We make servo drives and sell them through dealers to machine builders and repair shops.
We need an AC servo motor with built-in position feedback for the feed axes of CNC machines.

1. Output: 12 N m continuously at stall, 78 N m for short peaks, and 1.8 kW at a top speed of 2,000 rpm. It must run smoothly at creep feed. It is rated in 40 °C air, bolted to an aluminium plate of 457 x 457 x 12.7 mm.
2. Supply: our amplifier gives 200 V three-phase, 11 A continuously and 72 A for a moment. It commutates for eight poles and does the braking.
3. Mounting: a 174 mm square face, four M12 bolts on a 200 mm circle, and a spigot of 114.3 h7, 3 mm high.
4. Shaft: 35 mm (+0.01/0), plain, with its tip 79 mm from the mounting face.
5. Shaft loads: up to 4.4 kN sideways at the tip and 1.3 kN towards the motor. Bearing life is 20,000 h at 2,000 rpm with 1.5 kN sideways at the tip.
6. Room: 300 mm behind the mounting face, inside the 174 mm square. Only connectors and their seats may stand out, upwards, to 135 mm from the axis.
7. Mass: 24 kg at most.
8. Feedback: 2,500 lines a turn, an index and four commutation bits, from 5 V at 0.35 A at most. A contact must open when the winding overheats.
9. Connectors: MS3102A22-22P for power and MS3102A20-29P for signals.
10. Surroundings: coolant splash and oil mist. No fan.
11. Service: dealers must be able to change the shaft seal and the feedback unit with hand tools, leaving the rotor in place.
12. Volume: 4,000 a year. We are a motor works. Coils are put in by hand, and our pressure casting machine takes parts up to 120 mm across.

# The design

**What the axis asks for**

Two cases size the motor. The first is heat: 12 N m at stall with no fan. The second is the 4.4 kN pull at the shaft's tip. With the bearings centred 22 and 202.5 mm behind the mounting face, the front one carries 4.4 x (1 + 101/180.5) = 6.9 kN and the rear one 2.5 kN.

**The iron is the body**

An aluminium shell 6 mm thick inside the 174 mm limit would leave 162 mm for the stator iron, and a joint for the heat to cross. I leave the shell out. The laminations are octagons, 172 mm across flats, with air on their outer faces. The yoke is 11 mm deep at the flats. Eight steel bars stand in the corners, outside the winding, and are welded to two 4 mm end plates. The stack is therefore solid before winding, which long through-bolts would not give.

Four M6 bolts at each end hold the brackets to the bars. The rear bearing's load bends the front joint by 2.46 kN x 147.5 mm = 363 N m, or 363/0.171 = 2.1 kN on the worst bolt. An M6 is tightened to about 9 kN.

The brackets are aluminium. The pair weighs about 4 kg. In iron it would be about 11 kg, and the motor would pass 24 kg.

**Ferrite standing on edge**

Magnets lying on the rotor's surface give the gap no more than their own 0.405 T. I stand eight ferrite blocks, 27 x 17 x 68.5 mm, like spokes between the poles. Two 27 mm faces then feed one pole pitch of 43 mm (π x 110/8), so a pole gathers up to 54/43 = 1.25 times the flux of a surface magnet, before leakage and the gap's share. Surface magnets would need more current for 12 N m, and copper loss grows with its square.

A one-piece rotor sheet would need bridges past both ends of each magnet. Two 1 mm bridges at 2 T carry 4 of the magnet's 0.405 x 27 = 11 T mm. So the poles are separate packs. A 9 mm rod runs through each into two stainless end plates, which don't short the poles. The shaft is waisted to 38 mm under them for the same reason.

At 2,000 rpm a pole, its rod and its share of the magnets pull with about 0.7 kN. Peak torque adds 78/(8 x 0.042) = 232 N a rod. The plates are shrunk on the shaft by 0.07 mm. Hot, with 0.045 mm left, each still holds about 300 N m.

**Copper for 12 N m**

24 slots would put every pole in step with the teeth. 36 slots give 4.5 a pole, so the magnets' pull repeats in 72 small steps a turn.

Each phase has 12 coils of 12 turns, wound with two 1.06 mm wires: 144 x 0.3 m x 0.0172/1.76 = 0.42 ohm, or about 0.58 hot. At 11 A the loss is 3 x 11² x 0.58 = 210 W. I estimate 114 °C in the end turns, with the motor on the brief's aluminium plate. A 140 °C thermostat is bonded to them.

At top speed 1.8 kW is 8.6 N m, with half that copper loss. The hot back-EMF is 12 x 209/(3 x 11) = 76 V a phase, 132 V between lines. Cold magnets raise it to about 153 V, within the 200 V supply.

**The pull at the shaft's tip**

The front bearing is a 6208 and locates the shaft. The rear one is a 6205 and floats under a wave washer.

A circlip in front of the 6208 would cut the shaft to 37.5 mm: 4.4 kN x 92 mm gives 78 MPa, about 235 MPa with the groove's notch effect. C45 bears 215 MPa in rotating bending. A shrunk-on ring holds the bearing instead, with about 4 kN against the 1.3 kN thrust. The worst place is now the step from 35 to 40 mm: 4.4 kN x 86 mm gives 90 MPa, about 160 MPa at its R1.6 fillet.

**A coder that follows the shaft**

At 31.5 mm radius, 2,500 lines lie 0.079 mm apart. The shaft's tail moves 0.06 to 0.1 mm with bearing play, heat and run-out, about a whole line. A disc on the shaft read from the bracket would be wrong by as much.

So disc, reticle, lamp and board share a housing with its own two 6802 bearings, and ride on the tail. A flat steel flexure stops the housing from turning and lets it move sideways. A dowel on the shaft, in line with the rotor's key, lets the hub go on one way only. The flexure's holes are round, so there is no commutation to trim: with slots, every new coder would have to be set against the back-EMF with an oscilloscope. Key, dowel and flat err by about 1° in all, and the M3 screws' 0.2 mm of play, at 36 and 50 mm radius, adds 0.6°. That is under 2°, or 8° electrically with eight poles, and costs at most 1 - cos 8° = 1% of the torque.

**Keeping coolant out**

A lip seal runs on the 35 mm shaft, in a retainer with an O-ring. Flat gaskets lie under the cap and both connectors. Brass sleeves stop the cap's screws when its 3 mm gasket is down to 2.3 mm. Liquid gasket closes both ends of the stack, and varnish and paint close the joints between sheets.

**Making 4,000 a year**

Over half a million stator sheets and 4.4 million pole sheets call for progressive dies. Half-sheared pegs lock the pole sheets into packs in the die.

The brackets are too wide for the pressure casting machine, so they are gravity die cast with drafted flanks and bored afterwards. The 88 mm coder housing is pressure die cast. The cap is injection moulded. Shaft, retainer and rotor plates are turned. Bearings, magnets, seals, connectors and papers are bought.

**Leads**

Three phase leads and an earth lead rise behind the end turns into the power connector. They lie in loops, so that it can be lifted 30 mm for soldering. The thermostat's leads pass the rear wall in a split grommet, which closes round them after their plug is through. The signal harness loops round the coder, so that the cap can be laid aside.

**Assembly and service**

The wound stator takes the rear bracket and the power connector first, while the bore is open. The rotor, carrying the front bracket, is lowered in between centres against the magnets' pull. Coder and cap follow.

A worn seal is levered out of the retainer from the front. For a new coder, the cap comes off, two plugs are pulled, and one M4 and two M3 screws are undone.

**Check against the brief**

The model doesn't yet have the change named in point 1: it still has the shorter iron and magnets.

1. 12 N m: to be tested. Without cooling through the flange I expect only about 10.4 N m. 78 N m: to be tested; about 80 is estimated, cold and below about 1,000 rpm. Warm magnets leave about 80 x 132/153 = 69 N m, a miss: before release the model's iron and magnets must become longer, within the 30 mm and 3 kg still free. How much has to be worked out against the 200 V, because the back-EMF rises with them. 1.8 kW and smooth running: to be tested.
2. Supply: eight poles, met; 200 V, to be tested at full power. The 11 A leaves almost no reserve and the 72 A too little for a warm peak, and the magnets' resistance to 72 A needs a trial.
3. Mounting: met, with a 174 mm square face, four 13.5 mm holes on 200 mm and a 114.3 h7 spigot 3 mm high.
4. Shaft: met, 35 mm (+0.01/0), plain, its tip at 79 mm.
5. 4.4 kN: met in the shaft, at 215/160 = 1.34 before hardening is counted; the stator's welds are to be tested. It is a limit load, under which the front bearing lasts under 900 h. 1.3 kN: met, by the ring's 4 kN. Life at 1.5 kN: met by calculation. The front bearing, rated at 32.5 kN, carries 2.34 kN, and (32.5/2.34)³ million turns is about 22,000 h. Grease life is to be tested.
6. Room: met, 270 mm long and 121 mm up to the power connector's end.
7. Mass: met, about 21 kg.
8. Contact: fitted, but to be tested at standstill, where one phase may run hottest, with 15.6² x 0.58 = 140 of the 210 W, and the thermostat sits on a single coil. If it opens late, each phase needs its own. Feedback: the disc carries the 2,500 lines, the index and the four bits; the model's board has only its plug headers yet. Photodiodes and circuit must be added and their current summed against 0.35 A, then signals and current tested.
9. Connectors: met, MS3102A22-22P and MS3102A20-29P.
10. No fan: met. Splash and oil mist: to be tested, above all between the sheets.
11. Service: met. Seal and coder are changed with hand tools, and a new coder needs no trimming.
12. Works: met. The only pressure casting is 88 of 120 mm across, and the coils go in by hand.

Weak spots: the coder's photodiodes, good for 100 °C, may reach 98 °C before the thermostat opens: they must bear more heat, or it must open sooner. The cold shrink fit may bring the stainless plates' bores past yield, so the grip that is left must be worked out, and needs a trial after heat cycles. The stator bars' welds are only 1.5 mm deep: a bolt's 9 kN on one alone would be 9000/(π x 11.1 x 1.5) = 172 MPa in shear, and S235 yields at 235/√3 = 136 MPa. The stack should take part of it. How much has to be worked out before release, and the welds made deeper if it is too little; a pull test must then show it. M3 x 6 and M3 x 8 screws lie side by side at assembly and can be mixed up; M3 x 8 fits in every place and should replace the shorter one.

design.py (build123d, millimetres) builds the pieces and their assembly, and ends with product, the parts list, where each made piece names the folder of its shop programs. Its other words: bodies: what moves as one, the first standing still; joins: how the copies of a body hold; joints: a tree, each at 0 in the pose drawn; cables: drawn only; order: each copy with the way it comes from, and how far; show: about six seconds of the product at work; stands: false if it is held, hung or bolted down; mounted: what a wall, door or bench holds; part_of: the larger machine; in_place: wound, tied or threaded where it sits; yearly: how many are made in a year; spec: the ratings, loads, sizes and flows of such a product; drives: what moves each axis. Part 1 of 2:

FILE: design.py
"""AC servo motor, 174 mm flange: 12 N m at stall, 2,000 rpm, eight poles, with a built-in optical pulse coder.

Each piece is built about its own z, which points from the shaft's tip to the cap; its y is up.
A station is a distance behind the flange face.
"""

import math

from build123d import *


# Mounting face: 174 mm servo flange, four M12 bolts on a 200 circle, spigot 114.3 h7
FLANGE = 174
FLANGE_T = 16
FLANGE_R = 12
FLANGE_FILLET = 2
FLANGE_PARTING = 5
FLANGE_EDGE_DRAFT = 6
MOUNT_PCD = 200
MOUNT_D = 13.5
MOUNT_ANGLES = [45 + 90 * k for k in range(4)]
SPIGOT_D = 114.3
SPIGOT_H = 3
AXIS_H = FLANGE / 2
LEAD_IN = 0.5
SMALL_LEAD_IN = 0.3
M3_CLEAR, M4_CLEAR = 3.4, 4.5

# Octagonal body
BODY_AF = 172
BODY_R = 5
FRONT_L = 55
REAR_L = 89
BOLT_PCD = 171
BOLT_ANGLES = [22.5 + 90 * k for k in range(4)]
CAP_SCREW_ANGLES = [a + 45 for a in BOLT_ANGLES]
CORNER_ANGLES = sorted(BOLT_ANGLES + CAP_SCREW_ANGLES)
BOLT_CLEAR = 6.6
BOLT_CBORE = 11
BOLT_CBORE_DEPTH = 7
ROOM_D = 156  # inside of both brackets at the mouth
ROOM_DRAFT = 2
ROOM_FILLET = 4
REGISTER_D = 158  # centres each bracket on the stator
REGISTER_PLAY = 0.06
REGISTER_DEPTH = 4.5

# Front bearing 6208 and its retainer
FRONT_BEARING = (40, 80, 18)  # bore, outside, width
FRONT_BEARING_AT = 13
FRONT_WEB = 14
FRONT_HUB_D = 102
FRONT_HUB_END = 36
FRONT_SHOULDER_D = 71
RETAINER_D = 106
RETAINER_T = 9
RETAINER_SEAT = RETAINER_T - SPIGOT_H
RETAINER_RECESS_D = RETAINER_D + 0.4
RETAINER_NOSE_D = FRONT_BEARING[1] - 0.05
SHIM = (63, 80, 0.3)  # bore, outside, thickness; picked at assembly so that the ring has no end play
RETAINER_NOSE_L = FRONT_BEARING_AT - RETAINER_SEAT - SHIM[2]
O_RING = (76, 2)  # bore, cord
O_RING_GROOVE = (76.8, 2.65)  # floor, width: the cord is squeezed 20%
O_RING_AT = 9.8
O_RING_LEAD_IN = (0.7, 2)  # radial, long
RETAINER_BORE = 39
RETAINER_PCD = 90
RETAINER_ANGLES = [90 * k for k in range(4)]
RETAINER_CLEAR = 5.5
RETAINER_CBORE = 9.5
RETAINER_CBORE_DEPTH = 5.4
RETAINER_TAP_DEPTH = 15
SEAL = (35, 48, 7)  # shaft, outside, width
SEAL_SEAT_DEPTH = 7.5
GARTER = (19.9, 0.5, 4.6)  # the seal's spring: radius of its ring, of its coil, and its height in the seal

# Stator core
SHEET = 0.5
LAYERS = 138
IRON_L = LAYERS * SHEET
PLATE_T = 4
PLATE_COLLAR_H = 3.5
PLATE_BORE = 154
STACK_L = IRON_L + 2 * PLATE_T
IRON_AT = FRONT_L + PLATE_T
REAR_AT = FRONT_L + STACK_L
BORE_D = 111.4
SLOTS = 36
SLOT_MOUTH = 2.6
SLOT_NECK = 56.8  # from the axis to the slot's shoulders
SLOT_FLOOR = 75
SLOT_NECK_W = 4.4
SLOT_FLOOR_W = 7.6
SLOT_R = 0.8
BAR_D = 11.112  # 7/16 inch bright bar
BAR_HOLE = 11.2
BAR_CHAMFER = 1.5
BAR_TAP_DEPTH = 17

# Winding: two layers, star, 12 turns of 2 x 1.06 mm a coil
COIL_SPAN = 4  # slots
COIL_PHASES = "UUWVVUWWV"  # repeats four times; the lone coils are connected in reverse
COIL_STRAIGHT = 4
COIL_FLARE = 3
COIL_RISE = 15
COIL_NOSE_H = 6
COIL_END_IN = 58.6
COIL_END_OUT = 74.5
COIL_END_ANGLE = 8.4
COIL_LAYER_GAP = 0.65
LAYER_SPLIT = 66.8  # from the axis to the paper between the two layers
COIL_TURN = 180 * COIL_SPAN / SLOTS  # degrees from a coil's nose to each of its sides
COIL_KNEE = IRON_L / 2 + COIL_STRAIGHT
COIL_NOSE = COIL_KNEE + COIL_FLARE + COIL_RISE
COIL_REACH = COIL_NOSE + COIL_NOSE_H
LINER_T = 0.25  # all papers
LINER_LAP = 3  # the liner's lips are folded over each other under the wedge
SEPARATOR_LEG = 2  # the separator laps the liner on both sides
PHASE_PAPER_ANGLE = 0.4  # what a leaning sheet takes up between two coils
CUFF = 2.5  # liners and wedges stand out of the iron
WEDGE_T = 0.5
COIL_TOP = SLOT_NECK + WEDGE_T + 2 * LINER_T
WEDGE_W = SLOT_NECK_W - 0.1
WEDGE_L = IRON_L + 2 * CUFF
BAND_W = 3
BAND_T = 0.5
LINKS_D = 6  # the sleeved links between the coils, with the star point
LINKS_ARC = 335
THERMOSTAT_D = 9.5
THERMOSTAT_H = 4.5
THERMOSTAT_ANGLE = 130

# Rotor
POLES = 8
ROTOR_D = 110
MAGNET_T = 17
MAGNET_IN = 24
MAGNET_OUT = 51
MAGNET_L = IRON_L - 0.5
MAGNET_PLAY = 0.15  # a side: the pocket takes blocks ground to 0.1, and their resin
MAGNET_CHAMFER = 0.5
PEG_D, PEG_H = 2.5, 0.3  # half-sheared pegs lock a pole's laminations into one pack
PEG_RADII = (32, 50)
PEG_SLOT_L = 3  # in the end lamination, along the line of the pegs
HOOK = 1.5
HOOK_OUT = 2.2
ROD_D = 9
ROD_TIGHT = 0.03
ROD_HOLE = 9.1
ROD_PCD = 84
ROTOR_PLATE_D = 106
ROTOR_PLATE_T = 12
ROD_L = IRON_L + 2 * ROTOR_PLATE_T
ROTOR_SEAT_D = 42
ROTOR_TIGHT = 0.07  # the stainless plates lose 0.025 of it when hot
KEY = (4, 4, 10)  # DIN 6885 A; it clocks the poles to the shaft, and the shrink fit carries the torque
KEY_SEAT_DEPTH, KEYWAY_DEPTH = 2.5, 1.8
RELIEF_D = 38  # between the plates the shaft stands back from the poles, so that it doesn't short the magnets
RELIEF_RAMP = 5
POLE_ANGLES = [360 / POLES * k for k in range(POLES)]

# Rear bracket
REAR_PARTING = 70
REAR_END_DRAFT = 1.5
REAR_WALL = 9
REAR_FACE = REAR_AT + REAR_L
REAR_BEARING = (25, 52, 15)  # 6205
REAR_BEARING_AT = 195
REAR_HUB_D = 68
REAR_HUB_AT = REAR_BEARING_AT - 4
REAR_SHOULDER_D = 42
WAVE_WASHER = (43.5, 51.6, 0.6, 2.4)  # bore, outside, sheet, working height; it is 4.8 high when free
REAR_SEAT_END = REAR_BEARING_AT + REAR_BEARING[2] + WAVE_WASHER[3]
NOTCH_R = 11.5
NOTCH_CENTRE = 91
BOLT_SEAT_D = 13.5
BOLT_SEAT_H = 5
BOLT_SEAT = REAR_PARTING + BOLT_SEAT_H
PEDESTAL_AT = 198.5
PEDESTAL_W = 42
PEDESTAL_R = 2.5
PEDESTAL_TOP = 99
PEDESTAL_BORE = 33
PEDESTAL_BORE_DEPTH = 12
LEAD_HOLE = 24
SIDE_BOSS_ANGLE = 135
SIDE_BOSS_W = 38
SIDE_BOSS_TOP = 97.5
SIDE_RECESS_D = 30
SIDE_RECESS_DEPTH = 6
BOSS_DRAFT = 1.5
BOSS_FILLET = 1
CAP_PILOT_D = 151
CAP_PILOT_BORE = 141
CAP_PILOT_H = 5
CAP_TAP_DEPTH = 11
CODER_RECESS_D = 90
CODER_RECESS_DEPTH = 3.5
EARTH_XY = (38, 50)
EARTH_BOSS_D = 11
EARTH_BOSS_H = 3
GROMMET_R, GROMMET_ANGLE = 58, 135
THERMOSTAT_LEAD_D = 1.4
GROMMET = (3, 12, 16, 3, 2)  # pitch of its two holes, panel hole, flange, panel, flange thickness
GROMMET_BARB = 0.7
GROMMET_CBORE = 20
HARNESS_D = 5
P_CLIP = dict(w=12, t=0.8, liner=1.5, bend=1.5, hole=5.3, screw=11.5, end=17.5, run=3.6, arc=272, wide=14.4)  # holds the harness
CLIP_R, CLIP_ANGLE = 64, 240
CLIP_AXIS_H = HARNESS_D / 2 + P_CLIP["liner"] + P_CLIP["t"]
CLIP_TOP = 2 * P_CLIP["t"] + 0.2
CLIP_SCREW_R = CLIP_R - P_CLIP["screw"]
SMALL_TAP_DEPTH = 8

# Shaft: extension 35 +0.01/0 x 79, plain, with centre holes of form A
SHAFT_D = 35
SHAFT_OUT = 79
SHAFT_CHAMFER = 1
CENTRE_HOLE = (4, 8.5, 9)  # drill, mouth, depth
JOURNAL_TIGHT = 0.01  # k5
JOURNAL_AT = RETAINER_SEAT + 1
COLLAR_D = 48
COLLAR_AT = FRONT_BEARING_AT + FRONT_BEARING[2]
ROTOR_AT = IRON_AT - ROTOR_PLATE_T
WAIST_D = 32
WAIST_AT = ROTOR_AT + ROD_L + 2
TAIL_D = 20
TAIL_AT = REAR_BEARING_AT + REAR_BEARING[2] + 1
STUB_D = 9.98
STUB_AT = 214.5
STUB_L = 20
STUB_TAP_DEPTH = 12
TAIL_CENTRE_D = 6
SHAFT_FILLETS = {JOURNAL_AT: 1.6, COLLAR_AT: 0.8, ROTOR_AT: 0.8}  # at the roots of the steps that bend most
HARDENED = (-8, COLLAR_AT + 3)  # from ahead of the seal to behind the front bearing's shoulder
SHRINK_RING_D = 50  # it holds the front bearing, so that no groove notches the shaft there
SHRINK_RING_L = FRONT_BEARING_AT - JOURNAL_AT
SHRINK_RING_BORE = FRONT_BEARING[0] + JOURNAL_TIGHT - 0.06
KEY_AT = ROTOR_AT + ROTOR_PLATE_T / 2
KEY_FLOOR = (ROTOR_SEAT_D + ROTOR_TIGHT) / 2 - KEY_SEAT_DEPTH
DOWEL = (2.5, 12)  # across the stub, in line with the key: it clocks the coder to the poles
DOWEL_HOLE = DOWEL[0] - 0.02  # reamed under size, so that every dowel is tight
DOWEL_AT = STUB_AT + 2.5
DOWEL_TOP = 7.3  # from the axis; it stands out on one side only
CODER_CLIP = dict(groove=14.3, slot=1.1, t=1, lug=3.6, back=2.2, hole=1.7, wide=3.4, gap=3.3)  # DIN 471, 15

# Pulse coder; heights are from the housing's front
FLEXURE_T = 0.3
FLEXURE_R = 36
FLEXURE_BLADE = (1.5, 42)  # wide, long
FLEXURE_GAP = 6  # between each blade and the frame
FLEXURE_BORE = 38
FLEXURE_FILLET = 1.5
FLEXURE_EAR_D = 9
FLEXURE_LUG_R = 50
FLEXURE_LUG = (10, 18)  # along the radius, across
FLEXURE_EAR_ANGLES = [0, 180]
FLEXURE_LUG_ANGLES = [90, 270]
CODER_AT = REAR_FACE + FLEXURE_T
CODER_D = 88
CODER_H = 22
CODER_WALL = 3
CODER_FLOOR_AT = 1.5
CODER_DRAFT = 2
CODER_TUBE_D = 31
CODER_TUBE_H = 14
CODER_BEARING = (15, 24, 5)  # 6802
CODER_BEARINGS_AT = [1, CODER_TUBE_H - CODER_BEARING[2]]
CODER_SEAT_D = CODER_BEARING[1] + 0.02  # the outer rings slide under the preload, and are then bonded
CODER_WAVE_WASHER = (19, 23.7, 0.25, 1.5)  # bore, outside, sheet, working height; it is 2.3 high when free
CODER_WASHER_AT = CODER_BEARINGS_AT[0] + CODER_BEARING[2]
CODER_SHOULDER_AT = CODER_WASHER_AT + CODER_WAVE_WASHER[3]
CODER_SHOULDER_D = 22
CODER_GROOVE_END = CODER_BEARINGS_AT[0] - CODER_CLIP["t"] + CODER_CLIP["slot"]  # the preload keeps the circlip on its groove's front flank
CODER_BOSS_D = 8
CODER_EAR_H = 10
BOARD_SCREW_R = 40
BOARD_SCREW_ANGLES = [90, 210, 330]
HEAD_ANGLE = 270  # where lamp, reticle and detectors stand
# radii of the disc's seven tracks: four of Gray code, a clear one for the lamp's monitor, the index and the 2,500 lines
TRACKS = {"C8": 21, "C4": 23.5, "clear": 24.75, "C2": 26, "index": 27.25, "C1": 28.5, "lines": 31.5}
# track and sideways place of each detector; A, B and their complements share one circle and one centre, so a shift of the reticle keeps the quadrature
DETECTORS = {"A": ("lines", 3), "B": ("lines", 1), "B_N": ("lines", -1), "A_N": ("lines", -3), "Z": ("index", 3.5), "M": ("clear", -3.5),
             "C1": ("C1", 0), "C2": ("C2", 0), "C4": ("C4", 0), "C8": ("C8", 0)}
LAMP_R = 26.5
LAMP_D = 14
LAMP_H = 8
LAMP_SEAT_H = 2.5
HUB_BORE = 10
HUB_FRONT = STUB_AT - CODER_AT
HUB_SHOULDER_D = 17.5
HUB_FLANGE_AT = CODER_TUBE_H + 1
HUB_FLANGE_D = 28
HUB_BORE_DEPTH = STUB_L + 0.5
HUB_SCREW_AT = 17
HUB_CBORE = 8
HUB_END = 20
HUB_SLOT = (DOWEL[0] + 0.05, 4.5)  # wide, deep: it takes the shaft's dowel
DISC_AT = 17
DISC_D = 68
DISC_BORE = 18
DISC_FLAT = 8  # from the axis, in line with the hub's slot: it clocks the tracks
HUB_NOSE_D = DISC_BORE - 0.04
HUB_FLAT = DISC_FLAT - 0.02
DISC_T = 1.5
RETICLE_GAP = 0.2
RETICLE_AT = DISC_AT + DISC_T + RETICLE_GAP
RETICLE = (20, 16, 1)  # along the radius, across, thick
RETICLE_IN = 19
RETICLE_OUT = RETICLE_IN + RETICLE[0]
POCKET_W = RETICLE[1] + 0.06  # a milled pocket in the ledge locates the reticle in height, radius and angle
POCKET_DEPTH = 0.8
POCKET_RELIEF_D = 3.2
LEDGE_IN, LEDGE_OUT = 34.5, 42
LEDGE_W = RETICLE[1] + 2 * CODER_WALL
LEDGE_CORE = (3.8, 13)  # thick, deep
BOARD_T = 1.6
BOARD_HOLE = 10
BOARD_SCREW_HOLE = 3.2
BOARD_NOTCH_ANGLE = 300
BOARD_NOTCH_R = 6
HARNESS_XY = (-34, 8)  # header faces -x
THERMOSTAT_PLUG_XY = (-16, 33)
LAMP_PLUG_XY = (20, -22)
WIDE_HEADER = (8.5, 20.9, 6)  # Molex Nano-Fit, 16 ways, side entry
HEADER_PEGS = (1.6, 17.5, 1)  # holes for its two pegs: size, pitch, ahead of its middle
SMALL_HEADER = (6, 3.7, 6)  # Molex Micro-Latch, 2 ways, top entry
HEADER_WALL = 0.5
PLUG_OUT = 2

# Cap
CAP_GASKET_T = 3  # soft nitrile, 40 Shore A: its squeeze is more than the cap's warp, at 450 N a screw
CAP_GASKET_SQUEEZED = 2.3
GASKET_BORE = CAP_PILOT_D + 0.4
GASKET_LIP_R = 1
CAP_AT = REAR_FACE + CAP_GASKET_SQUEEZED
CAP_AF = 173
CAP_L = 46.5
CAP_WALL = 3
CAP_DRAFT = 1
LIMITER = (4.4, 6, 10)  # bore, outside, length: the screw clamps through it, and it sets the gasket's squeeze
CAP_EAR_T = LIMITER[2] - CAP_GASKET_SQUEEZED
EAR_FLOOR, EAR_SKIRT = 4, 2  # the ears are hollow on the gasket's side
CAP_EDGE_R = 2.5
SCALLOP_R = 9
SCALLOP_CENTRE = 89.5
SCALLOP_LIP_R = 4
SCALLOP_WALL = 4.5  # leaves a sealing land of 3 beside the bolts' notches
GASKET_HOLE = LIMITER[1] + 2.5  # room to bulge
SIGNAL_AT = 248.5
SIGNAL_SEAT = 85.5
SIGNAL_SEAT_W = 39
SIGNAL_SEAT_T = 4.5
SIGNAL_HOLE = 29.5
INSERT_D, INSERT_L, INSERT_THREAD = 4, 7, 6  # closed at the end, so that no water follows the screw

# MIL-C-5015 box receptacles MS3102A: shell 22 (1 3/8-18) for power, shell 20 (1 1/4-18) for signals
POWER = dict(flange=41.3, holes=31.75, thread=34.9, bore=30.5, barrel=31.8, pin=3.6, tip=19.5)
SIGNAL = dict(flange=38.1, holes=29.4, thread=31.75, bore=27.4, barrel=28.6, pin=1.6, tip=16)
SHELL_FLANGE_T = 2.5
SHELL_FRONT = 19
SHELL_THREAD_L = 14
SHELL_PITCH = 25.4 / 18
GASKET_T = 1
GASKET_SQUEEZED = 0.8
SHELL_REAR = 10
SHELL_INSERT_TOP = 5
PIN_CUP = 6
POWER_PINS = [(4.9, 4.9), (-4.9, 4.9), (-4.9, -4.9), (4.9, -4.9)]
SIGNAL_PINS = [(r * math.sin(2 * math.pi * k / n), r * math.cos(2 * math.pi * k / n)) for r, n in ((8.5, 11), (4, 6)) for k in range(n)]

# Labels, left blank
LABEL_T = 0.2
FILM_R = 1
RATING_PLATE = (52, 52)
RATING_PLATE_AT = 105
STICKER = (26, 9)
STICKER_AT = 73

SOCKET_HEADS = {3: (5.5, 2.5), 4: (7, 3), 5: (8.5, 4), 6: (10, 5)}  # ISO 4762: head, key
PAN_HEADS = {3: (5.6, 2.4), 4: (8, 3.1)}  # ISO 7045: head, height
WASHERS = {3: (3.2, 7, 0.5), 4: (4.3, 9, 0.8), 6: (6.4, 11, 1.6)}  # ISO 7089; M6 of the small series, ISO 7092
SPRING_WASHER = (4.1, 7, 1.2)  # DIN 7980, M4
PITCH = {3: 0.5, 4: 0.7, 5: 0.8, 6: 1}
ON_FLOOR = (Align.CENTER, Align.CENTER, Align.MIN)


def polar(radius, angle):
    return radius * math.cos(math.radians(angle)), radius * math.sin(math.radians(angle))


def circle_of(diameter, angles):
    return [polar(diameter / 2, a) for a in angles]


def square_of(pitch):
    return [(x * pitch / 2, y * pitch / 2) for x, y in ((1, 1), (-1, 1), (-1, -1), (1, -1))]


def slope(angle):
    return math.tan(math.radians(angle))


def tap_drill(size):
    return round(size - PITCH[size], 1)


def drill_depth(size, thread):
    """Full-diameter depth of the drilled hole under a blind thread."""
    return thread + 3 * PITCH[size]


def octagon(across_flats, corner):
    with BuildSketch(mode=Mode.PRIVATE) as outline:
        RegularPolygon(across_flats / 2, 8, major_radius=False, rotation=22.5)
        fillet(outline.vertices(), corner)
    return outline.sketch


def section(points, rounds=()):
    """Half section through the axis from (radius, z) points; rounds: (index of a point, radius)."""
    with BuildSketch(Plane.XZ, mode=Mode.PRIVATE) as half:
        with BuildLine():
            Polyline(*points, close=True)
        make_face()
        for index, radius in rounds:
            fillet(half.vertices().sort_by_distance((*points[index], 0))[0], radius)
    return half.sketch


def turned(points, rounds=()):
    with BuildPart(mode=Mode.PRIVATE) as body:
        revolve(section(points, rounds), Axis.Z)
    return body.part


def tapped_hole(size, thread):
    """A blind tapped hole that runs from z = 0 toward +z."""
    core, depth = tap_drill(size) / 2, drill_depth(size, thread)
    return turned([(0, 0), (size / 2, 0), (size / 2, thread), (core, thread), (core, depth), (0, depth + core / slope(59))])


def facing_out(angle, radius, z):
    """A plane on the outside of the body: its normal points away from the axis, its y to the front."""
    return Plane(origin=(*polar(radius, angle), z), x_dir=(*polar(1, angle - 90), 0), z_dir=(*polar(1, angle), 0))


# ---------------------------------------------------------------- brackets

FRONT_DRAFT = math.degrees(math.atan((FLANGE - BODY_AF) / 2 / (FRONT_L - FLANGE_PARTING)))
REAR_DRAFT = math.degrees(math.atan((FLANGE - BODY_AF) / 2 / REAR_PARTING))
PARTING_R = BODY_R + (FLANGE - BODY_AF) / 2


def front_casting(stock=0):
    """The front bracket's cast shape, with stock on its end faces."""
    mouth, hub_end = FRONT_L + stock, FRONT_HUB_END
    with BuildPart(mode=Mode.PRIVATE) as casting:
        with BuildSketch(Plane.XY.offset(FLANGE_PARTING)) as plate:
            RectangleRounded(FLANGE, FLANGE, FLANGE_R)
        extrude(amount=FLANGE_T + FLANGE_FILLET - FLANGE_PARTING, taper=FRONT_DRAFT)
        extrude(plate.sketch, amount=-FLANGE_PARTING - stock, taper=FLANGE_EDGE_DRAFT)
        # the back of each corner runs into the body with a fillet
        root, lean = FLANGE / 2 - (FLANGE_T - FLANGE_PARTING) * slope(FRONT_DRAFT), FLANGE_T * slope(FRONT_DRAFT)
        corner = section([(root, FLANGE_T), (FLANGE, FLANGE_T), (FLANGE, 2 * FLANGE_T), (root - lean, 2 * FLANGE_T)], [(0, FLANGE_FILLET)])
        for angle in MOUNT_ANGLES:
            extrude(corner.rotate(Axis.Z, angle), amount=FLANGE / 2, both=True, mode=Mode.SUBTRACT)
        with BuildSketch(Plane.XY.offset(FLANGE_PARTING)):
            add(octagon(FLANGE, PARTING_R))
        extrude(amount=mouth - FLANGE_PARTING, taper=FRONT_DRAFT)
        # room for the end turns, round the bearing hub
        add(turned([(0, mouth), (ROOM_D / 2 + stock * slope(ROOM_DRAFT), mouth), (ROOM_D / 2 - (FRONT_L - FRONT_WEB) * slope(ROOM_DRAFT), FRONT_WEB),
                    (FRONT_HUB_D / 2 + (hub_end - FRONT_WEB) * slope(ROOM_DRAFT), FRONT_WEB), (FRONT_HUB_D / 2, hub_end), (0, hub_end)],
                   [(2, ROOM_FILLET), (3, ROOM_FILLET), (4, ROOM_FILLET / 2)]), mode=Mode.SUBTRACT)
    return casting.part


def register(z, way):
    """The bored step at a bracket's mouth, which runs from z the given way."""
    r = REGISTER_D / 2
    return turned([(ROOM_D / 2 - 2, z), (r + LEAD_IN, z), (r, z + way * LEAD_IN), (r, z + way * REGISTER_DEPTH), (ROOM_D / 2 - 2, z + way * REGISTER_DEPTH)])


def make_front_bracket():
    spigot, recess, seat, shoulder = SPIGOT_D / 2, RETAINER_RECESS_D / 2, FRONT_BEARING[1] / 2, FRONT_SHOULDER_D / 2
    with BuildPart() as bracket:
        add(front_casting())
        revolve(section([(0, 0), (spigot, 0), (spigot, LEAD_IN - SPIGOT_H), (spigot - LEAD_IN, -SPIGOT_H), (0, -SPIGOT_H)]), Axis.Z)
        # retainer recess, bearing seat 80 H7 and its shoulder
        revolve(section([(0, -SPIGOT_H), (recess, -SPIGOT_H), (recess, RETAINER_SEAT), (seat + O_RING_LEAD_IN[0], RETAINER_SEAT),
                         (seat, RETAINER_SEAT + O_RING_LEAD_IN[1]), (seat, COLLAR_AT), (shoulder, COLLAR_AT), (shoulder, FRONT_HUB_END), (0, FRONT_HUB_END)]), Axis.Z, mode=Mode.SUBTRACT)
        add(register(FRONT_L, -1), mode=Mode.SUBTRACT)
        with Locations(*circle_of(MOUNT_PCD, MOUNT_ANGLES)):
            Cylinder(MOUNT_D / 2, FLANGE_T, align=ON_FLOOR, mode=Mode.SUBTRACT)
        with Locations(*circle_of(BOLT_PCD, BOLT_ANGLES)):
            Cylinder(BOLT_CLEAR / 2, FRONT_L, align=ON_FLOOR, mode=Mode.SUBTRACT)
            Cylinder(BOLT_CBORE / 2, BOLT_CBORE_DEPTH, align=ON_FLOOR, mode=Mode.SUBTRACT)
        with Locations(*[(x, y, RETAINER_SEAT) for x, y in circle_of(RETAINER_PCD, RETAINER_ANGLES)]):
            add(tapped_hole(5, RETAINER_TAP_DEPTH), mode=Mode.SUBTRACT)
    return bracket.part


def outer_boss(angle, width, top, corner):
    """A square boss on the rear bracket, drafted both ways from the parting line."""
    z, root = PEDESTAL_AT - REAR_AT, ROOM_D / 2
    half = lambda at: width / 2 + (width / 2 - abs(at - REAR_PARTING)) * slope(BOSS_DRAFT)
    stations = (z - width / 2, REAR_PARTING, z + width / 2)
    with BuildPart(mode=Mode.PRIVATE) as boss:
        with BuildSketch(facing_out(angle, root, z)) as foot:
            Polygon(*[(half(at), z - at) for at in stations[::-1]], *[(-half(at), z - at) for at in stations], align=None)
            fillet(foot.vertices().filter_by(lambda v: abs(v.Y) > width / 4), corner)
        extrude(amount=top - root)
    return boss.part


def rear_casting(stock=0):
    """The rear bracket's cast shape, with stock on its end faces."""
    wall, hub = REAR_L - REAR_WALL, REAR_HUB_AT - REAR_AT
    with BuildPart(mode=Mode.PRIVATE) as casting:
        with BuildSketch(Plane.XY.offset(REAR_PARTING)) as parting:
            add(octagon(FLANGE, PARTING_R))
        extrude(amount=REAR_L - REAR_PARTING + stock, taper=REAR_END_DRAFT)
        extrude(parting.sketch, amount=-REAR_PARTING - stock, taper=REAR_DRAFT)
        for boss in ((90, PEDESTAL_W, PEDESTAL_TOP + stock, PEDESTAL_R), (SIDE_BOSS_ANGLE, SIDE_BOSS_W, SIDE_BOSS_TOP + stock, 1)):
            add(outer_boss(*boss))
            fillet(casting.edges(Select.NEW), BOSS_FILLET)
        # notches for the bolts' heads
        with Locations(*[(*polar(NOTCH_CENTRE, a), REAR_PARTING) for a in BOLT_ANGLES]):
            depth = REAR_L - REAR_PARTING + stock
            Cone(NOTCH_R, NOTCH_R + depth * slope(REAR_END_DRAFT), depth, align=ON_FLOOR, mode=Mode.SUBTRACT)
        with BuildSketch(Plane.XY.offset(BOLT_SEAT)):
            with PolarLocations(BOLT_PCD / 2, 4, BOLT_ANGLES[0]):
                Circle(BOLT_SEAT_D / 2)
            with PolarLocations(BOLT_PCD / 2 + 1, 4, BOLT_ANGLES[0]):  # each seat flares into the notch's wall
                Trapezoid(2 * NOTCH_R + 1, BOLT_SEAT_D / 2 + 1, 54, rotation=-90, align=(Align.CENTER, Align.MAX))
        extrude(amount=-BOLT_SEAT_H, taper=-2 * REAR_END_DRAFT)
        # room for the end turns and leads, round the bearing hub
        add(turned([(0, -stock), (ROOM_D / 2 + stock * slope(ROOM_DRAFT), -stock), (ROOM_D / 2 - wall * slope(ROOM_DRAFT), wall),
                    (REAR_HUB_D / 2 + (wall - hub) * slope(ROOM_DRAFT), wall), (REAR_HUB_D / 2, hub), (0, hub)],
                   [(2, ROOM_FILLET), (3, ROOM_FILLET), (4, ROOM_FILLET / 2)]), mode=Mode.SUBTRACT)
        with Locations((*EARTH_XY, wall - EARTH_BOSS_H)):
            Cone(EARTH_BOSS_D / 2, EARTH_BOSS_D / 2 + 1, EARTH_BOSS_H, align=ON_FLOOR)
    return casting.part


def make_rear_bracket():
    hub, floor, z = REAR_HUB_AT - REAR_AT, REAR_SEAT_END - REAR_AT, PEDESTAL_AT - REAR_AT
    seat, shoulder, recess, pilot = REAR_BEARING[1] / 2, REAR_SHOULDER_D / 2, CODER_RECESS_D / 2, CAP_PILOT_D / 2
    wall, top = REAR_L - REAR_WALL, REAR_L + CAP_PILOT_H
    with BuildPart() as bracket:
        add(rear_casting())
        revolve(section([(CAP_PILOT_BORE / 2, REAR_L), (pilot, REAR_L), (pilot, top - LEAD_IN), (pilot - LEAD_IN, top), (CAP_PILOT_BORE / 2, top)]), Axis.Z)
        # bearing seat 52 H7, the wave washer's shoulder and the recess under the pulse coder
        revolve(section([(0, hub), (seat + 2 * LEAD_IN, hub), (seat, hub + 2 * LEAD_IN), (seat, floor), (shoulder, floor), (shoulder, REAR_L - CODER_RECESS_DEPTH),
                         (recess, REAR_L - CODER_RECESS_DEPTH), (recess, REAR_L), (0, REAR_L)]), Axis.Z, mode=Mode.SUBTRACT)
        add(register(0, 1), mode=Mode.SUBTRACT)
        with Locations(*circle_of(BOLT_PCD, BOLT_ANGLES)):
            Cylinder(BOLT_CLEAR / 2, BOLT_SEAT, align=ON_FLOOR, mode=Mode.SUBTRACT)
        with Locations(*[Pos(x, y, REAR_L) * Rot(180, 0, 0) for x, y in circle_of(BOLT_PCD, CAP_SCREW_ANGLES)]):
            add(tapped_hole(4, CAP_TAP_DEPTH), mode=Mode.SUBTRACT)
        with Locations(*[(x, y, wall) for x, y in circle_of(2 * FLEXURE_LUG_R, FLEXURE_LUG_ANGLES)]):
            Cylinder(3 / 2, REAR_WALL, align=ON_FLOOR, mode=Mode.SUBTRACT)  # M3
        with Locations((*polar(CLIP_SCREW_R, CLIP_ANGLE), wall)):
            Cylinder(5 / 2, REAR_WALL, align=ON_FLOOR, mode=Mode.SUBTRACT)  # M5
        with Locations((*EARTH_XY, wall - EARTH_BOSS_H)):
            Cylinder(4 / 2, REAR_WALL + EARTH_BOSS_H, align=ON_FLOOR, mode=Mode.SUBTRACT)  # M4
        with Locations((*polar(GROMMET_R, GROMMET_ANGLE), REAR_L)):
            CounterBoreHole(GROMMET[1] / 2, GROMMET_CBORE / 2, REAR_WALL - GROMMET[3], REAR_WALL)
        # seat of the power receptacle
        with Locations(facing_out(90, PEDESTAL_TOP, z)):
            CounterBoreHole(LEAD_HOLE / 2, PEDESTAL_BORE / 2, PEDESTAL_BORE_DEPTH, PEDESTAL_TOP - REAR_HUB_D)
            with Locations(*[Pos(x, y) * Rot(180, 0, 0) for x, y in square_of(POWER["holes"])]):
                add(tapped_hole(3, SMALL_TAP_DEPTH), mode=Mode.SUBTRACT)
        with Locations(facing_out(SIDE_BOSS_ANGLE, SIDE_BOSS_TOP, z)):
            Hole(SIDE_RECESS_D / 2, SIDE_RECESS_DEPTH)
    return bracket.part


def make_retainer():
    rim, seal, nose, inner = RETAINER_D / 2, SEAL[1] / 2, RETAINER_NOSE_D / 2, FRONT_SHOULDER_D / 2
    end = RETAINER_T + RETAINER_NOSE_L
    with BuildPart() as retainer:
        revolve(section([(seal + LEAD_IN, 0), (rim - LEAD_IN, 0), (rim, LEAD_IN), (rim, RETAINER_T - LEAD_IN), (rim - LEAD_IN, RETAINER_T), (nose, RETAINER_T),
                         (nose, end - LEAD_IN), (nose - LEAD_IN, end), (inner, end), (inner, RETAINER_T), (RETAINER_BORE / 2, RETAINER_T),
                         (RETAINER_BORE / 2, SEAL_SEAT_DEPTH), (seal, SEAL_SEAT_DEPTH), (seal, 2 * LEAD_IN)]), Axis.Z)
        with BuildSketch(Plane.XZ):
            with Locations((O_RING_GROOVE[0] / 2, O_RING_AT + SPIGOT_H)):
                Rectangle(2 * O_RING[1], O_RING_GROOVE[1], align=(Align.MIN, Align.CENTER))
        revolve(axis=Axis.Z, mode=Mode.SUBTRACT)
        with Locations(*circle_of(RETAINER_PCD, RETAINER_ANGLES)):
            Cylinder(RETAINER_CLEAR / 2, RETAINER_T, align=ON_FLOOR, mode=Mode.SUBTRACT)
            Cylinder(RETAINER_CBORE / 2, RETAINER_CBORE_DEPTH, align=ON_FLOOR, mode=Mode.SUBTRACT)
    return retainer.part


# ---------------------------------------------------------------- stator

def slot_half(x):
    """Half the slot's width at x from the axis; the teeth between are parallel."""
    return (SLOT_NECK_W + (SLOT_FLOOR_W - SLOT_NECK_W) * (x - SLOT_NECK) / (SLOT_FLOOR - SLOT_NECK)) / 2


def slot_shape(start, inset):
    """The slot from start to its floor, drawn in by inset."""
    floor = SLOT_FLOOR - inset
    with BuildSketch(mode=Mode.PRIVATE) as slot:
        Polygon((start, inset - slot_half(start)), (floor, inset - slot_half(floor)), (floor, slot_half(floor) - inset), (start, slot_half(start) - inset), align=None)
        fillet(slot.vertices().group_by(Axis.X)[-1], SLOT_R - inset)
    return slot.sketch


def make_stator_lamination():
    with BuildPart() as lamination:
        with BuildSketch():
            add(octagon(BODY_AF, BODY_R))
            Circle(BORE_D / 2, mode=Mode.SUBTRACT)
            with PolarLocations(0, SLOTS):
                add(slot_shape(SLOT_NECK, 0), mode=Mode.SUBTRACT)
            with PolarLocations(BORE_D / 2, SLOTS):
                Rectangle(2 * SLOT_MOUTH, SLOT_MOUTH, mode=Mode.SUBTRACT)
            with Locations(*circle_of(BOLT_PCD, CORNER_ANGLES)):
                Circle(BAR_HOLE / 2, mode=Mode.SUBTRACT)
        extrude(amount=SHEET)
    return lamination.part


def make_stator_plate():
    with BuildPart() as plate:
        extrude(octagon(BODY_AF, BODY_R), amount=PLATE_T)
        Cylinder((REGISTER_D - REGISTER_PLAY) / 2, PLATE_T + PLATE_COLLAR_H, align=ON_FLOOR)
        chamfer(plate.edges().sort_by(Axis.Z)[-1], LEAD_IN)
        Hole(PLATE_BORE / 2)
        with Locations(*circle_of(BOLT_PCD, CORNER_ANGLES)):
            Hole(BAR_HOLE / 2)
    return plate.part


def make_stator_bar():
    with BuildPart() as bar:
        Cylinder(BAR_D / 2, STACK_L, align=ON_FLOOR)
        chamfer(bar.edges().filter_by(GeomType.CIRCLE), BAR_CHAMFER)  # weld preparation
        with Locations(Pos(), Pos(0, 0, STACK_L) * Rot(180, 0, 0)):
            add(tapped_hole(6, BAR_TAP_DEPTH), mode=Mode.SUBTRACT)
    return bar.part


def in_slot(start, end, inset):
    """Corners of a part of the slot's depth, drawn in from the teeth by inset."""
    return [(start, inset - slot_half(start)), (end, inset - slot_half(end)), (end, slot_half(end) - inset), (start, slot_half(start) - inset)]


def in_end(start, end, first=-COIL_END_ANGLE / 2, last=COIL_END_ANGLE / 2):
    """Corners of a section of the end turns, between two radii and two angles."""
    return [polar(start, first), polar(end, first), polar(end, last), polar(start, last)]


def end_turn():
    """Heights of an end turn's sections, each with its share of the way from the nose to the slot."""
    return [(COIL_KNEE + COIL_FLARE, 0.85), (COIL_NOSE - COIL_RISE / 2, 0.425), (COIL_NOSE, 0)]


def end_layers():
    """Turn, inner and outer radius of the bottom and the top layer in the end turns."""
    return [(-COIL_TURN, LAYER_SPLIT + COIL_LAYER_GAP, COIL_END_OUT), (COIL_TURN, COIL_END_IN, LAYER_SPLIT)]


def make_slot_liner():
    """A closed sleeve: the way from copper to iron runs through the whole lap of its lips."""
    fold, wall = COIL_TOP - LINER_T, slot_half(COIL_TOP) - LINER_T
    with BuildPart() as liner:
        with BuildSketch():
            add(slot_shape(SLOT_NECK + WEDGE_T, 0.01))
            add(slot_shape(COIL_TOP, LINER_T), mode=Mode.SUBTRACT)
            with Locations((fold, -LINER_LAP / 2)):  # beyond the inner lip's edge
                Rectangle(2 * LINER_T, wall - LINER_LAP / 2, align=(Align.MIN, Align.MAX), mode=Mode.SUBTRACT)
            with Locations((fold, LINER_LAP / 2)):  # beyond the outer lip's edge
                Rectangle(2 * LINER_T, wall, align=(Align.MAX, Align.MIN), mode=Mode.SUBTRACT)
            with Locations((fold, 0)):  # between the lips
                Rectangle(0.02, LINER_LAP + LINER_T, mode=Mode.SUBTRACT)
        extrude(amount=IRON_L / 2 + CUFF, both=True)
    return liner.part


def make_slot_separator():
    """A channel over the bottom layer, between the two coil sides of a slot."""
    legs = LAYER_SPLIT + LINER_T + SEPARATOR_LEG
    with BuildPart() as separator:
        with BuildSketch():
            Polygon(*in_slot(LAYER_SPLIT, legs, LINER_T + 0.01), align=None)
            Polygon(*in_slot(LAYER_SPLIT + LINER_T, SLOT_FLOOR, 2 * LINER_T + 0.01), align=None, mode=Mode.SUBTRACT)
        extrude(amount=COIL_KNEE, both=True)
    return separator.part


def make_layer_paper():
    """A strip between the two layers of the end turns, where the phases cross."""
    return make_ring((2 * LAYER_SPLIT, 2 * (LAYER_SPLIT + LINER_T), COIL_NOSE - COIL_KNEE))


def phase_paper(way):
    """A forked sheet on the flank of an end turn, where the next coil is of another phase."""
    flank = (COIL_END_ANGLE / 2, COIL_END_ANGLE / 2 + PHASE_PAPER_ANGLE)
    with BuildPart() as paper:
        with BuildSketch(Plane.XY.offset(way * COIL_NOSE)):
            Polygon(*in_end(COIL_END_IN, COIL_END_OUT, *flank), align=None)
        extrude(amount=way * COIL_NOSE_H)
        for angle, inner, outer in end_layers():
            for z, share in end_turn():
                with BuildSketch(Plane.XY.offset(way * z)):
                    Polygon(*in_end(inner, outer, *flank), rotation=angle * share, align=None)
            loft(ruled=True)
    return paper.part


def make_front_phase_paper():
    return phase_paper(-1)


def make_rear_phase_paper():
    return phase_paper(1)


def make_slot_wedge():
    with BuildPart() as wedge:
        with BuildSketch():
            RectangleRounded(WEDGE_W, WEDGE_L, FILM_R)
        extrude(amount=WEDGE_T)
    return wedge.part


def make_coil():
    """A diamond coil: one side on the floor of a slot, the other under the wedge four slots on."""
    sides = [in_slot(LAYER_SPLIT + LINER_T, SLOT_FLOOR - 2 * LINER_T, 2 * LINER_T + 0.02), in_slot(COIL_TOP, LAYER_SPLIT - 0.05, LINER_T + 0.02)]
    with BuildPart() as coil:
        for side, (angle, inner, outer) in zip(sides, end_layers()):
            steps = [(COIL_KNEE, side, 1)] + [(z, in_end(inner, outer), share) for z, share in end_turn()]
            for z, points, share in [(-z, p, s) for z, p, s in steps[::-1]] + steps:
                with BuildSketch(Plane.XY.offset(z)):
                    Polygon(*points, rotation=angle * share, align=None)
            loft(ruled=True)
        for way in (1, -1):
            with BuildSketch(Plane.XY.offset(way * COIL_NOSE)):
                Polygon(*in_end(COIL_END_IN, COIL_END_OUT), align=None)
            extrude(amount=way * COIL_NOSE_H)
        crowns = coil.edges().filter_by(Axis.Y).filter_by(lambda e: abs(e.center().Z) > COIL_REACH - 0.01)
        fillet(crowns, COIL_NOSE_H - BAND_W)
    return coil.part


def make_lacing_band():
    with BuildPart() as band:
        Cylinder(COIL_END_OUT + BAND_T, BAND_W, align=ON_FLOOR)
        Hole(COIL_END_OUT)
    return band.part


def make_coil_links():
    with BuildPart() as links:
        with BuildSketch(Plane.XZ):
            with Locations(((COIL_END_IN + COIL_END_OUT) / 2, LINKS_D / 2)):
                RectangleRounded(LINKS_D + 2, LINKS_D, 0.4 * LINKS_D)
        revolve(axis=Axis.Z, revolution_arc=LINKS_ARC)
    return links.part


def make_thermostat():
    with BuildPart() as switch:
        Cylinder(THERMOSTAT_D / 2, THERMOSTAT_H, align=ON_FLOOR)
        fillet(switch.edges().sort_by(Axis.Z)[-1], 1)
    return switch.part


# ---------------------------------------------------------------- rotor

def pole_corners():
    """One flank of a pole, from the inner hook to the outer; the pole lies along x."""
    flank, hook = MAGNET_T / 2 + MAGNET_PLAY, MAGNET_T / 2 - HOOK
    low, high = MAGNET_IN - 2 * MAGNET_PLAY, MAGNET_OUT  # the magnet lies against the outer hooks
    along_magnet = [(low - HOOK, hook), (low, hook), (low, flank), (high, flank), (high, hook), (high + HOOK_OUT, hook)]
    return [tuple(Vector(u, v).rotate(Axis.Z, -180 / POLES))[:2] for u, v in along_magnet]


def pole_shape():
    lower = pole_corners()
    upper = [(x, -y) for x, y in lower]
    with BuildSketch(mode=Mode.PRIVATE) as pole:
        with BuildLine():
            Polyline(*upper[::-1], *lower)
            ThreePointArc(lower[-1], (ROTOR_D / 2, 0), upper[-1])  # the face bulges, for a sinusoidal field
        make_face()
        with Locations((ROD_PCD / 2, 0)):
            Circle(ROD_HOLE / 2, mode=Mode.SUBTRACT)
    return pole.sketch


def make_pole_lamination():
    with BuildPart() as lamination:
        extrude(pole_shape(), amount=SHEET, dir=(0, 0, 1))
        with Locations(*[(r, 0, SHEET) for r in PEG_RADII]):
            Cylinder(PEG_D / 2, PEG_H, align=ON_FLOOR)
        with Locations(*[(r, 0, 0) for r in PEG_RADII]):
            Cylinder(PEG_D / 2, PEG_H, align=ON_FLOOR, mode=Mode.SUBTRACT)
    return lamination.part


def make_pole_end_lamination():
    """It ends a pack: a hole locates it on the outer peg, and a slot clocks it on the inner one."""
    inner, outer = PEG_RADII
    with BuildPart() as lamination:
        extrude(pole_shape(), amount=SHEET, dir=(0, 0, 1))
        with Locations((outer, 0)):
            Hole(PEG_D / 2)
        with BuildSketch():
            with Locations((inner, 0)):
                SlotOverall(PEG_SLOT_L, PEG_D)
        extrude(amount=SHEET, mode=Mode.SUBTRACT)
    return lamination.part


def make_magnet():
    with BuildPart() as magnet:
        Box(MAGNET_OUT - MAGNET_IN, MAGNET_T, MAGNET_L, align=ON_FLOOR)
        chamfer(magnet.edges(), MAGNET_CHAMFER)
    return magnet.part


def make_rotor_rod():
    with BuildPart() as rod:
        Cylinder((ROD_D + ROD_TIGHT) / 2, ROD_L, align=ON_FLOOR)
        chamfer(rod.edges().filter_by(GeomType.CIRCLE), LEAD_IN)
    return rod.part


def make_rotor_plate():
    with BuildPart() as plate:
        Cylinder(ROTOR_PLATE_D / 2, ROTOR_PLATE_T, align=ON_FLOOR)
        Hole(ROTOR_SEAT_D / 2)
        chamfer(plate.edges().filter_by(GeomType.CIRCLE), 2 * LEAD_IN)
        with Locations(*circle_of(ROD_PCD, POLE_ANGLES)):
            Hole(ROD_D / 2)
        Box(ROTOR_SEAT_D / 2 + KEYWAY_DEPTH, KEY[0], ROTOR_PLATE_T, align=(Align.MIN, Align.CENTER, Align.MIN), mode=Mode.SUBTRACT)
    return plate.part


def shaft_steps():
    """Each diameter of the shaft with the stations where it starts and ends."""
    sizes = [SHAFT_D, FRONT_BEARING[0] + JOURNAL_TIGHT, COLLAR_D, ROTOR_SEAT_D + ROTOR_TIGHT, WAIST_D, REAR_BEARING[0] + JOURNAL_TIGHT, TAIL_D, STUB_D]
    stations = [-SHAFT_OUT, JOURNAL_AT, COLLAR_AT, ROTOR_AT, WAIST_AT, REAR_BEARING_AT, TAIL_AT, STUB_AT, STUB_AT + STUB_L]
    return list(zip(sizes, stations, stations[1:]))


def shaft_relief():
    """Diameters and stations of the waist under the poles."""
    seat, end = ROTOR_SEAT_D + ROTOR_TIGHT, IRON_AT + IRON_L
    return [(seat, IRON_AT), (RELIEF_D, IRON_AT + RELIEF_RAMP), (RELIEF_D, end - RELIEF_RAMP), (seat, end)]

def make_shaft():
    drill, mouth, depth = CENTRE_HOLE
    with BuildPart() as shaft:
        for d, start, end in shaft_steps():
            with Locations((0, 0, start)):
                Cylinder(d / 2, end - start, align=ON_FLOOR)
        rims = shaft.faces().filter_by(Plane.XY).sort_by(Axis.Z)
        chamfer(rims[0].outer_wire().edges(), SHAFT_CHAMFER)
        rims = shaft.faces().filter_by(Plane.XY).sort_by(Axis.Z)
        chamfer([rim.outer_wire().edge() for rim in rims[1:]], LEAD_IN)
        for station, radius in SHAFT_FILLETS.items():
            fillet(shaft.edges().filter_by(GeomType.CIRCLE).filter_by_position(Axis.Z, station - 0.01, station + 0.01).sort_by(SortBy.RADIUS)[0], radius)
        revolve(section([(dia / 2, z) for dia, z in shaft_relief()] + [(COLLAR_D, IRON_AT + IRON_L), (COLLAR_D, IRON_AT)]), Axis.Z, mode=Mode.SUBTRACT)
        with BuildSketch(facing_out(0, KEY_FLOOR, KEY_AT)):
            SlotOverall(KEY[2], KEY[0], rotation=90)
        extrude(amount=KEY_SEAT_DEPTH, mode=Mode.SUBTRACT)
        with Locations(facing_out(0, 0, DOWEL_AT)):
            Cylinder(DOWEL_HOLE / 2, 2 * STUB_D, mode=Mode.SUBTRACT)
        with Locations(Pos(0, 0, -SHAFT_OUT) * Rot(180, 0, 0)):
            CounterSinkHole(drill / 2, mouth / 2, depth, 60)
        with Locations(Pos(0, 0, STUB_AT + STUB_L) * Rot(180, 0, 0)):
            add(tapped_hole(4, STUB_TAP_DEPTH), mode=Mode.SUBTRACT)
            Cone(TAIL_CENTRE_D / 2, 0, TAIL_CENTRE_D / 2 / slope(30), align=ON_FLOOR, mode=Mode.SUBTRACT)
    return shaft.part


def make_shrink_ring():
    with BuildPart() as ring:
        Cylinder(SHRINK_RING_D / 2, SHRINK_RING_L, align=ON_FLOOR)
        Hole(SHRINK_RING_BORE / 2)
        chamfer(ring.edges().filter_by(GeomType.CIRCLE), SMALL_LEAD_IN)
    return ring.part


# ---------------------------------------------------------------- pulse coder

def ledge_core():
    """What the die takes out of the reticle's ledge from the front."""
    thick, deep = LEDGE_CORE
    with BuildPart(mode=Mode.PRIVATE) as core:
        with BuildSketch(Plane.XY.offset(CODER_FLOOR_AT).rotated((0, 0, HEAD_ANGLE))):
            with Locations((CODER_D / 2 - CODER_WALL - thick / 2, 0)):
                RectangleRounded(thick, RETICLE[1], 1.5)
        extrude(amount=deep, taper=CODER_DRAFT)
    return core.part


def pocket_reliefs():
    """Drilled in the pocket's corners, so that the reticle's square corners go home."""
    inset = POCKET_RELIEF_D / 3
    return [tuple(Vector(RETICLE_OUT - inset, way * (POCKET_W / 2 - inset)).rotate(Axis.Z, HEAD_ANGLE))[:2] for way in (1, -1)]


def coder_casting(stock=0):
    """The coder housing as it leaves the die, with stock on its end faces; it parts at the floor's underside."""
    lean, floor, top = slope(CODER_DRAFT), CODER_FLOOR_AT + CODER_WALL, CODER_H + stock
    outside, tube = CODER_D / 2, CODER_TUBE_D / 2
    inside = outside - CODER_WALL
    with BuildPart(mode=Mode.PRIVATE) as cup:
        revolve(section([(0, -stock), (tube, -stock), (tube + (CODER_FLOOR_AT + stock) * slope(10), CODER_FLOOR_AT), (outside, CODER_FLOOR_AT),
                         (outside - (top - CODER_FLOOR_AT) * lean / 2, top), (inside, top), (inside - (top - floor) * lean, floor),
                         (tube + (CODER_TUBE_H - floor) * lean, floor), (tube, CODER_TUBE_H), (0, CODER_TUBE_H)], [(6, 1), (7, 1)]), Axis.Z)
        with BuildSketch(Plane.XY.offset(CODER_FLOOR_AT)) as ears:
            with Locations(*circle_of(2 * FLEXURE_R, FLEXURE_EAR_ANGLES)):
                Circle(CODER_BOSS_D / 2 - 0.4)
        extrude(amount=CODER_EAR_H - CODER_FLOOR_AT, taper=CODER_DRAFT)
        extrude(ears.sketch, amount=-CODER_FLOOR_AT - stock, taper=10)
        with BuildSketch(Plane.XY.offset(CODER_FLOOR_AT)):  # ribs tie the ears to the wall
            with Locations(*circle_of(FLEXURE_R + inside + 2, FLEXURE_EAR_ANGLES)):
                Rectangle(inside - FLEXURE_R, CODER_BOSS_D - 2)
        extrude(amount=CODER_EAR_H - CODER_FLOOR_AT, taper=CODER_DRAFT)
        with BuildSketch(Plane.XY.offset(CODER_FLOOR_AT)):
            with Locations(*circle_of(2 * BOARD_SCREW_R, BOARD_SCREW_ANGLES)):
                Circle(CODER_BOSS_D / 2 - 0.1)
        extrude(amount=top - CODER_FLOOR_AT, taper=CODER_DRAFT)
        head = Plane.XY.offset(floor).rotated((0, 0, HEAD_ANGLE))
        with BuildSketch(head):  # a ledge carries the reticle
            with Locations(((LEDGE_IN + LEDGE_OUT) / 2, 0)):
                RectangleRounded(LEDGE_OUT - LEDGE_IN, LEDGE_W, 1.5)
        extrude(amount=RETICLE_AT + POCKET_DEPTH - floor, taper=CODER_DRAFT)
        add(ledge_core(), mode=Mode.SUBTRACT)
        with BuildSketch(head):  # seat of the lamp
            with Locations((LAMP_R, 0)):
                Circle(LAMP_D / 2 + 2)
        extrude(amount=LAMP_SEAT_H, taper=5)
        with Locations((*polar(LAMP_R, HEAD_ANGLE), floor)):
            Cone(LAMP_D / 2 + 0.05, LAMP_D / 2 + 0.2, LAMP_SEAT_H, align=ON_FLOOR, mode=Mode.SUBTRACT)
    return cup.part


def make_coder_housing():
    seat, shoulder, edge = CODER_SEAT_D / 2, CODER_SHOULDER_D / 2, SMALL_LEAD_IN
    first, second = CODER_SHOULDER_AT, CODER_BEARINGS_AT[1]
    with BuildPart() as housing:
        add(coder_casting())
        revolve(section([(0, 0), (seat + edge, 0), (seat, edge), (seat, first), (shoulder, first), (shoulder, second), (seat, second),
                         (seat, CODER_TUBE_H - edge), (seat + edge, CODER_TUBE_H), (0, CODER_TUBE_H)]), Axis.Z, mode=Mode.SUBTRACT)
        with Locations(*circle_of(2 * FLEXURE_R, FLEXURE_EAR_ANGLES)):
            Cylinder(3 / 2, CODER_EAR_H, align=ON_FLOOR, mode=Mode.SUBTRACT)  # M3
        with Locations(*[Pos(x, y, CODER_H) * Rot(180, 0, 0) for x, y in circle_of(2 * BOARD_SCREW_R, BOARD_SCREW_ANGLES)]):
            add(tapped_hole(3, SMALL_TAP_DEPTH), mode=Mode.SUBTRACT)
        with BuildSketch(Plane.XY.offset(RETICLE_AT)):
            with Locations(polar((RETICLE_IN + RETICLE_OUT) / 2, HEAD_ANGLE)):
                Rectangle(RETICLE[0], POCKET_W, rotation=HEAD_ANGLE)
            with Locations(*pocket_reliefs()):
                Circle(POCKET_RELIEF_D / 2)
        extrude(amount=POCKET_DEPTH, mode=Mode.SUBTRACT)
    return housing.part


def make_coder_hub():
    journal, groove, edge = (CODER_BEARING[0] + JOURNAL_TIGHT) / 2, CODER_CLIP["groove"] / 2, SMALL_LEAD_IN
    clip, nose, floor = CODER_GROOVE_END, HUB_NOSE_D / 2, HUB_FRONT + HUB_BORE_DEPTH
    with BuildPart() as hub:
        revolve(section([(HUB_BORE / 2 + edge, HUB_FRONT), (journal - edge, HUB_FRONT), (journal, HUB_FRONT + edge), (journal, clip - CODER_CLIP["slot"]),
                         (groove, clip - CODER_CLIP["slot"]), (groove, clip), (journal, clip), (journal, CODER_TUBE_H), (HUB_SHOULDER_D / 2, CODER_TUBE_H),
                         (HUB_SHOULDER_D / 2, HUB_FLANGE_AT), (HUB_FLANGE_D / 2, HUB_FLANGE_AT), (HUB_FLANGE_D / 2, DISC_AT), (nose, DISC_AT),
                         (nose, HUB_END - edge), (nose - edge, HUB_END), (HUB_CBORE / 2, HUB_END), (HUB_CBORE / 2, HUB_SCREW_AT), (M4_CLEAR / 2, HUB_SCREW_AT),
                         (M4_CLEAR / 2, floor), (HUB_BORE / 2, floor), (HUB_BORE / 2, HUB_FRONT + edge)]), Axis.Z)
        with BuildSketch(facing_out(0, 0, HUB_FRONT)):
            SlotOverall(2 * HUB_SLOT[1], HUB_SLOT[0], rotation=90)
        extrude(amount=CODER_BEARING[0], mode=Mode.SUBTRACT)
        with Locations((HUB_FLAT, 0, DISC_AT)):
            Box(nose, 2 * nose, HUB_END - DISC_AT, align=(Align.MIN, Align.CENTER, Align.MIN), mode=Mode.SUBTRACT)
    return hub.part


def make_flexure():
    """Two crossed pairs of blades on one frame: it holds the coder's housing against turning, and lets it follow the shaft sideways and along the axis."""
    (wide, long), (lug_l, lug_w) = FLEXURE_BLADE, FLEXURE_LUG
    lug = [(FLEXURE_R, FLEXURE_EAR_D / 2), (FLEXURE_LUG_R - lug_l / 2, lug_w / 2), (FLEXURE_LUG_R + lug_l / 2, lug_w / 2)]
    with BuildPart() as flexure:
        with BuildSketch() as flat:
            Circle(CODER_D / 2)
            Rectangle(2 * FLEXURE_R + wide, 2 * FLEXURE_R + wide, mode=Mode.INTERSECT)
            with PolarLocations(FLEXURE_R - (wide + FLEXURE_GAP) / 2, 4):
                Rectangle(FLEXURE_GAP, long, mode=Mode.SUBTRACT)
            # an ear or a lug stands in the middle of each blade
            with Locations(*circle_of(2 * FLEXURE_R, FLEXURE_EAR_ANGLES)):
                Circle(FLEXURE_EAR_D / 2)
            for angle in FLEXURE_LUG_ANGLES:
                Polygon(*[(x, -y) for x, y in lug], *lug[::-1], rotation=angle, align=None)
            fillet([v for v in flat.vertices() if min(abs(v.X), abs(v.Y)) > wide], FLEXURE_FILLET)
            Circle(FLEXURE_BORE / 2, mode=Mode.SUBTRACT)
            with Locations(*circle_of(2 * FLEXURE_R, FLEXURE_EAR_ANGLES)):
                Circle(M3_CLEAR / 2, mode=Mode.SUBTRACT)
            with Locations(*circle_of(2 * FLEXURE_LUG_R, FLEXURE_LUG_ANGLES)):  # round, so that a new coder needs no trimming
                Circle(M3_CLEAR / 2, mode=Mode.SUBTRACT)
        extrude(amount=FLEXURE_T)
    return flexure.part


def make_code_disc():
    with BuildPart() as disc:
        with BuildSketch():
            Circle(DISC_D / 2)
            with BuildSketch(mode=Mode.SUBTRACT):
                Circle(DISC_BORE / 2)
                split(bisect_by=Plane.YZ.offset(DISC_FLAT), keep=Keep.BOTTOM)
        extrude(amount=DISC_T)
    return disc.part


def make_reticle():
    with BuildPart() as reticle:
        Box(*RETICLE, align=(Align.MIN, Align.CENTER, Align.MIN))
    return reticle.part


def make_lamp():
    with BuildPart() as lamp:
        Cylinder(LAMP_D / 2, LAMP_H - 1.5, align=ON_FLOOR)
        with Locations((0, 0, LAMP_H - 1.5)):
            Cone(LAMP_D / 2 - 0.5, LAMP_D / 4, 1.5, align=ON_FLOOR)  # lens
    return lamp.part


def make_coder_board():
    with BuildPart() as board:
        with BuildSketch():
            Circle(CODER_D / 2)
            Circle(BOARD_HOLE / 2, mode=Mode.SUBTRACT)  # the key reaches the hub's screw
            with Locations(polar(CODER_D / 2, BOARD_NOTCH_ANGLE)):
                Circle(BOARD_NOTCH_R, mode=Mode.SUBTRACT)  # the lamp's leads pass
            with Locations(*circle_of(2 * BOARD_SCREW_R, BOARD_SCREW_ANGLES)):
                Circle(BOARD_SCREW_HOLE / 2, mode=Mode.SUBTRACT)
            with Locations((HARNESS_XY[0] - HEADER_PEGS[2], HARNESS_XY[1])):
                with GridLocations(0, HEADER_PEGS[1], 1, 2):
                    Circle(HEADER_PEGS[0] / 2, mode=Mode.SUBTRACT)
        extrude(amount=BOARD_T)
    return board.part


def make_wide_header():
    deep, wide, high = WIDE_HEADER
    with BuildPart() as header:
        Box(deep, wide, high, align=ON_FLOOR)
        with Locations((-deep / 2, 0, high / 2)):
            Box(deep, wide - 2 * HEADER_WALL, high - 2 * HEADER_WALL, mode=Mode.SUBTRACT)
    return header.part


def make_wide_plug():
    deep, wide, high = WIDE_HEADER
    with BuildPart() as plug:
        with Locations((0, 0, high / 2)):
            Box(deep / 2 + PLUG_OUT, wide - 2 * HEADER_WALL, high - 2 * HEADER_WALL, align=(Align.MAX, Align.CENTER, Align.CENTER))
    return plug.part


def make_small_header():
    long, wide, high = SMALL_HEADER
    with BuildPart() as header:
        Box(long, wide, high, align=ON_FLOOR)
        with Locations((0, 0, high / 4)):
            Box(long - 2 * HEADER_WALL, wide - 2 * HEADER_WALL, high, align=ON_FLOOR, mode=Mode.SUBTRACT)
    return header.part


def make_small_plug():
    long, wide, high = SMALL_HEADER
    with BuildPart() as plug:
        with Locations((0, 0, high / 4)):
            Box(long - 2 * HEADER_WALL, wide - 2 * HEADER_WALL, 0.75 * high + PLUG_OUT, align=ON_FLOOR)
    return plug.part
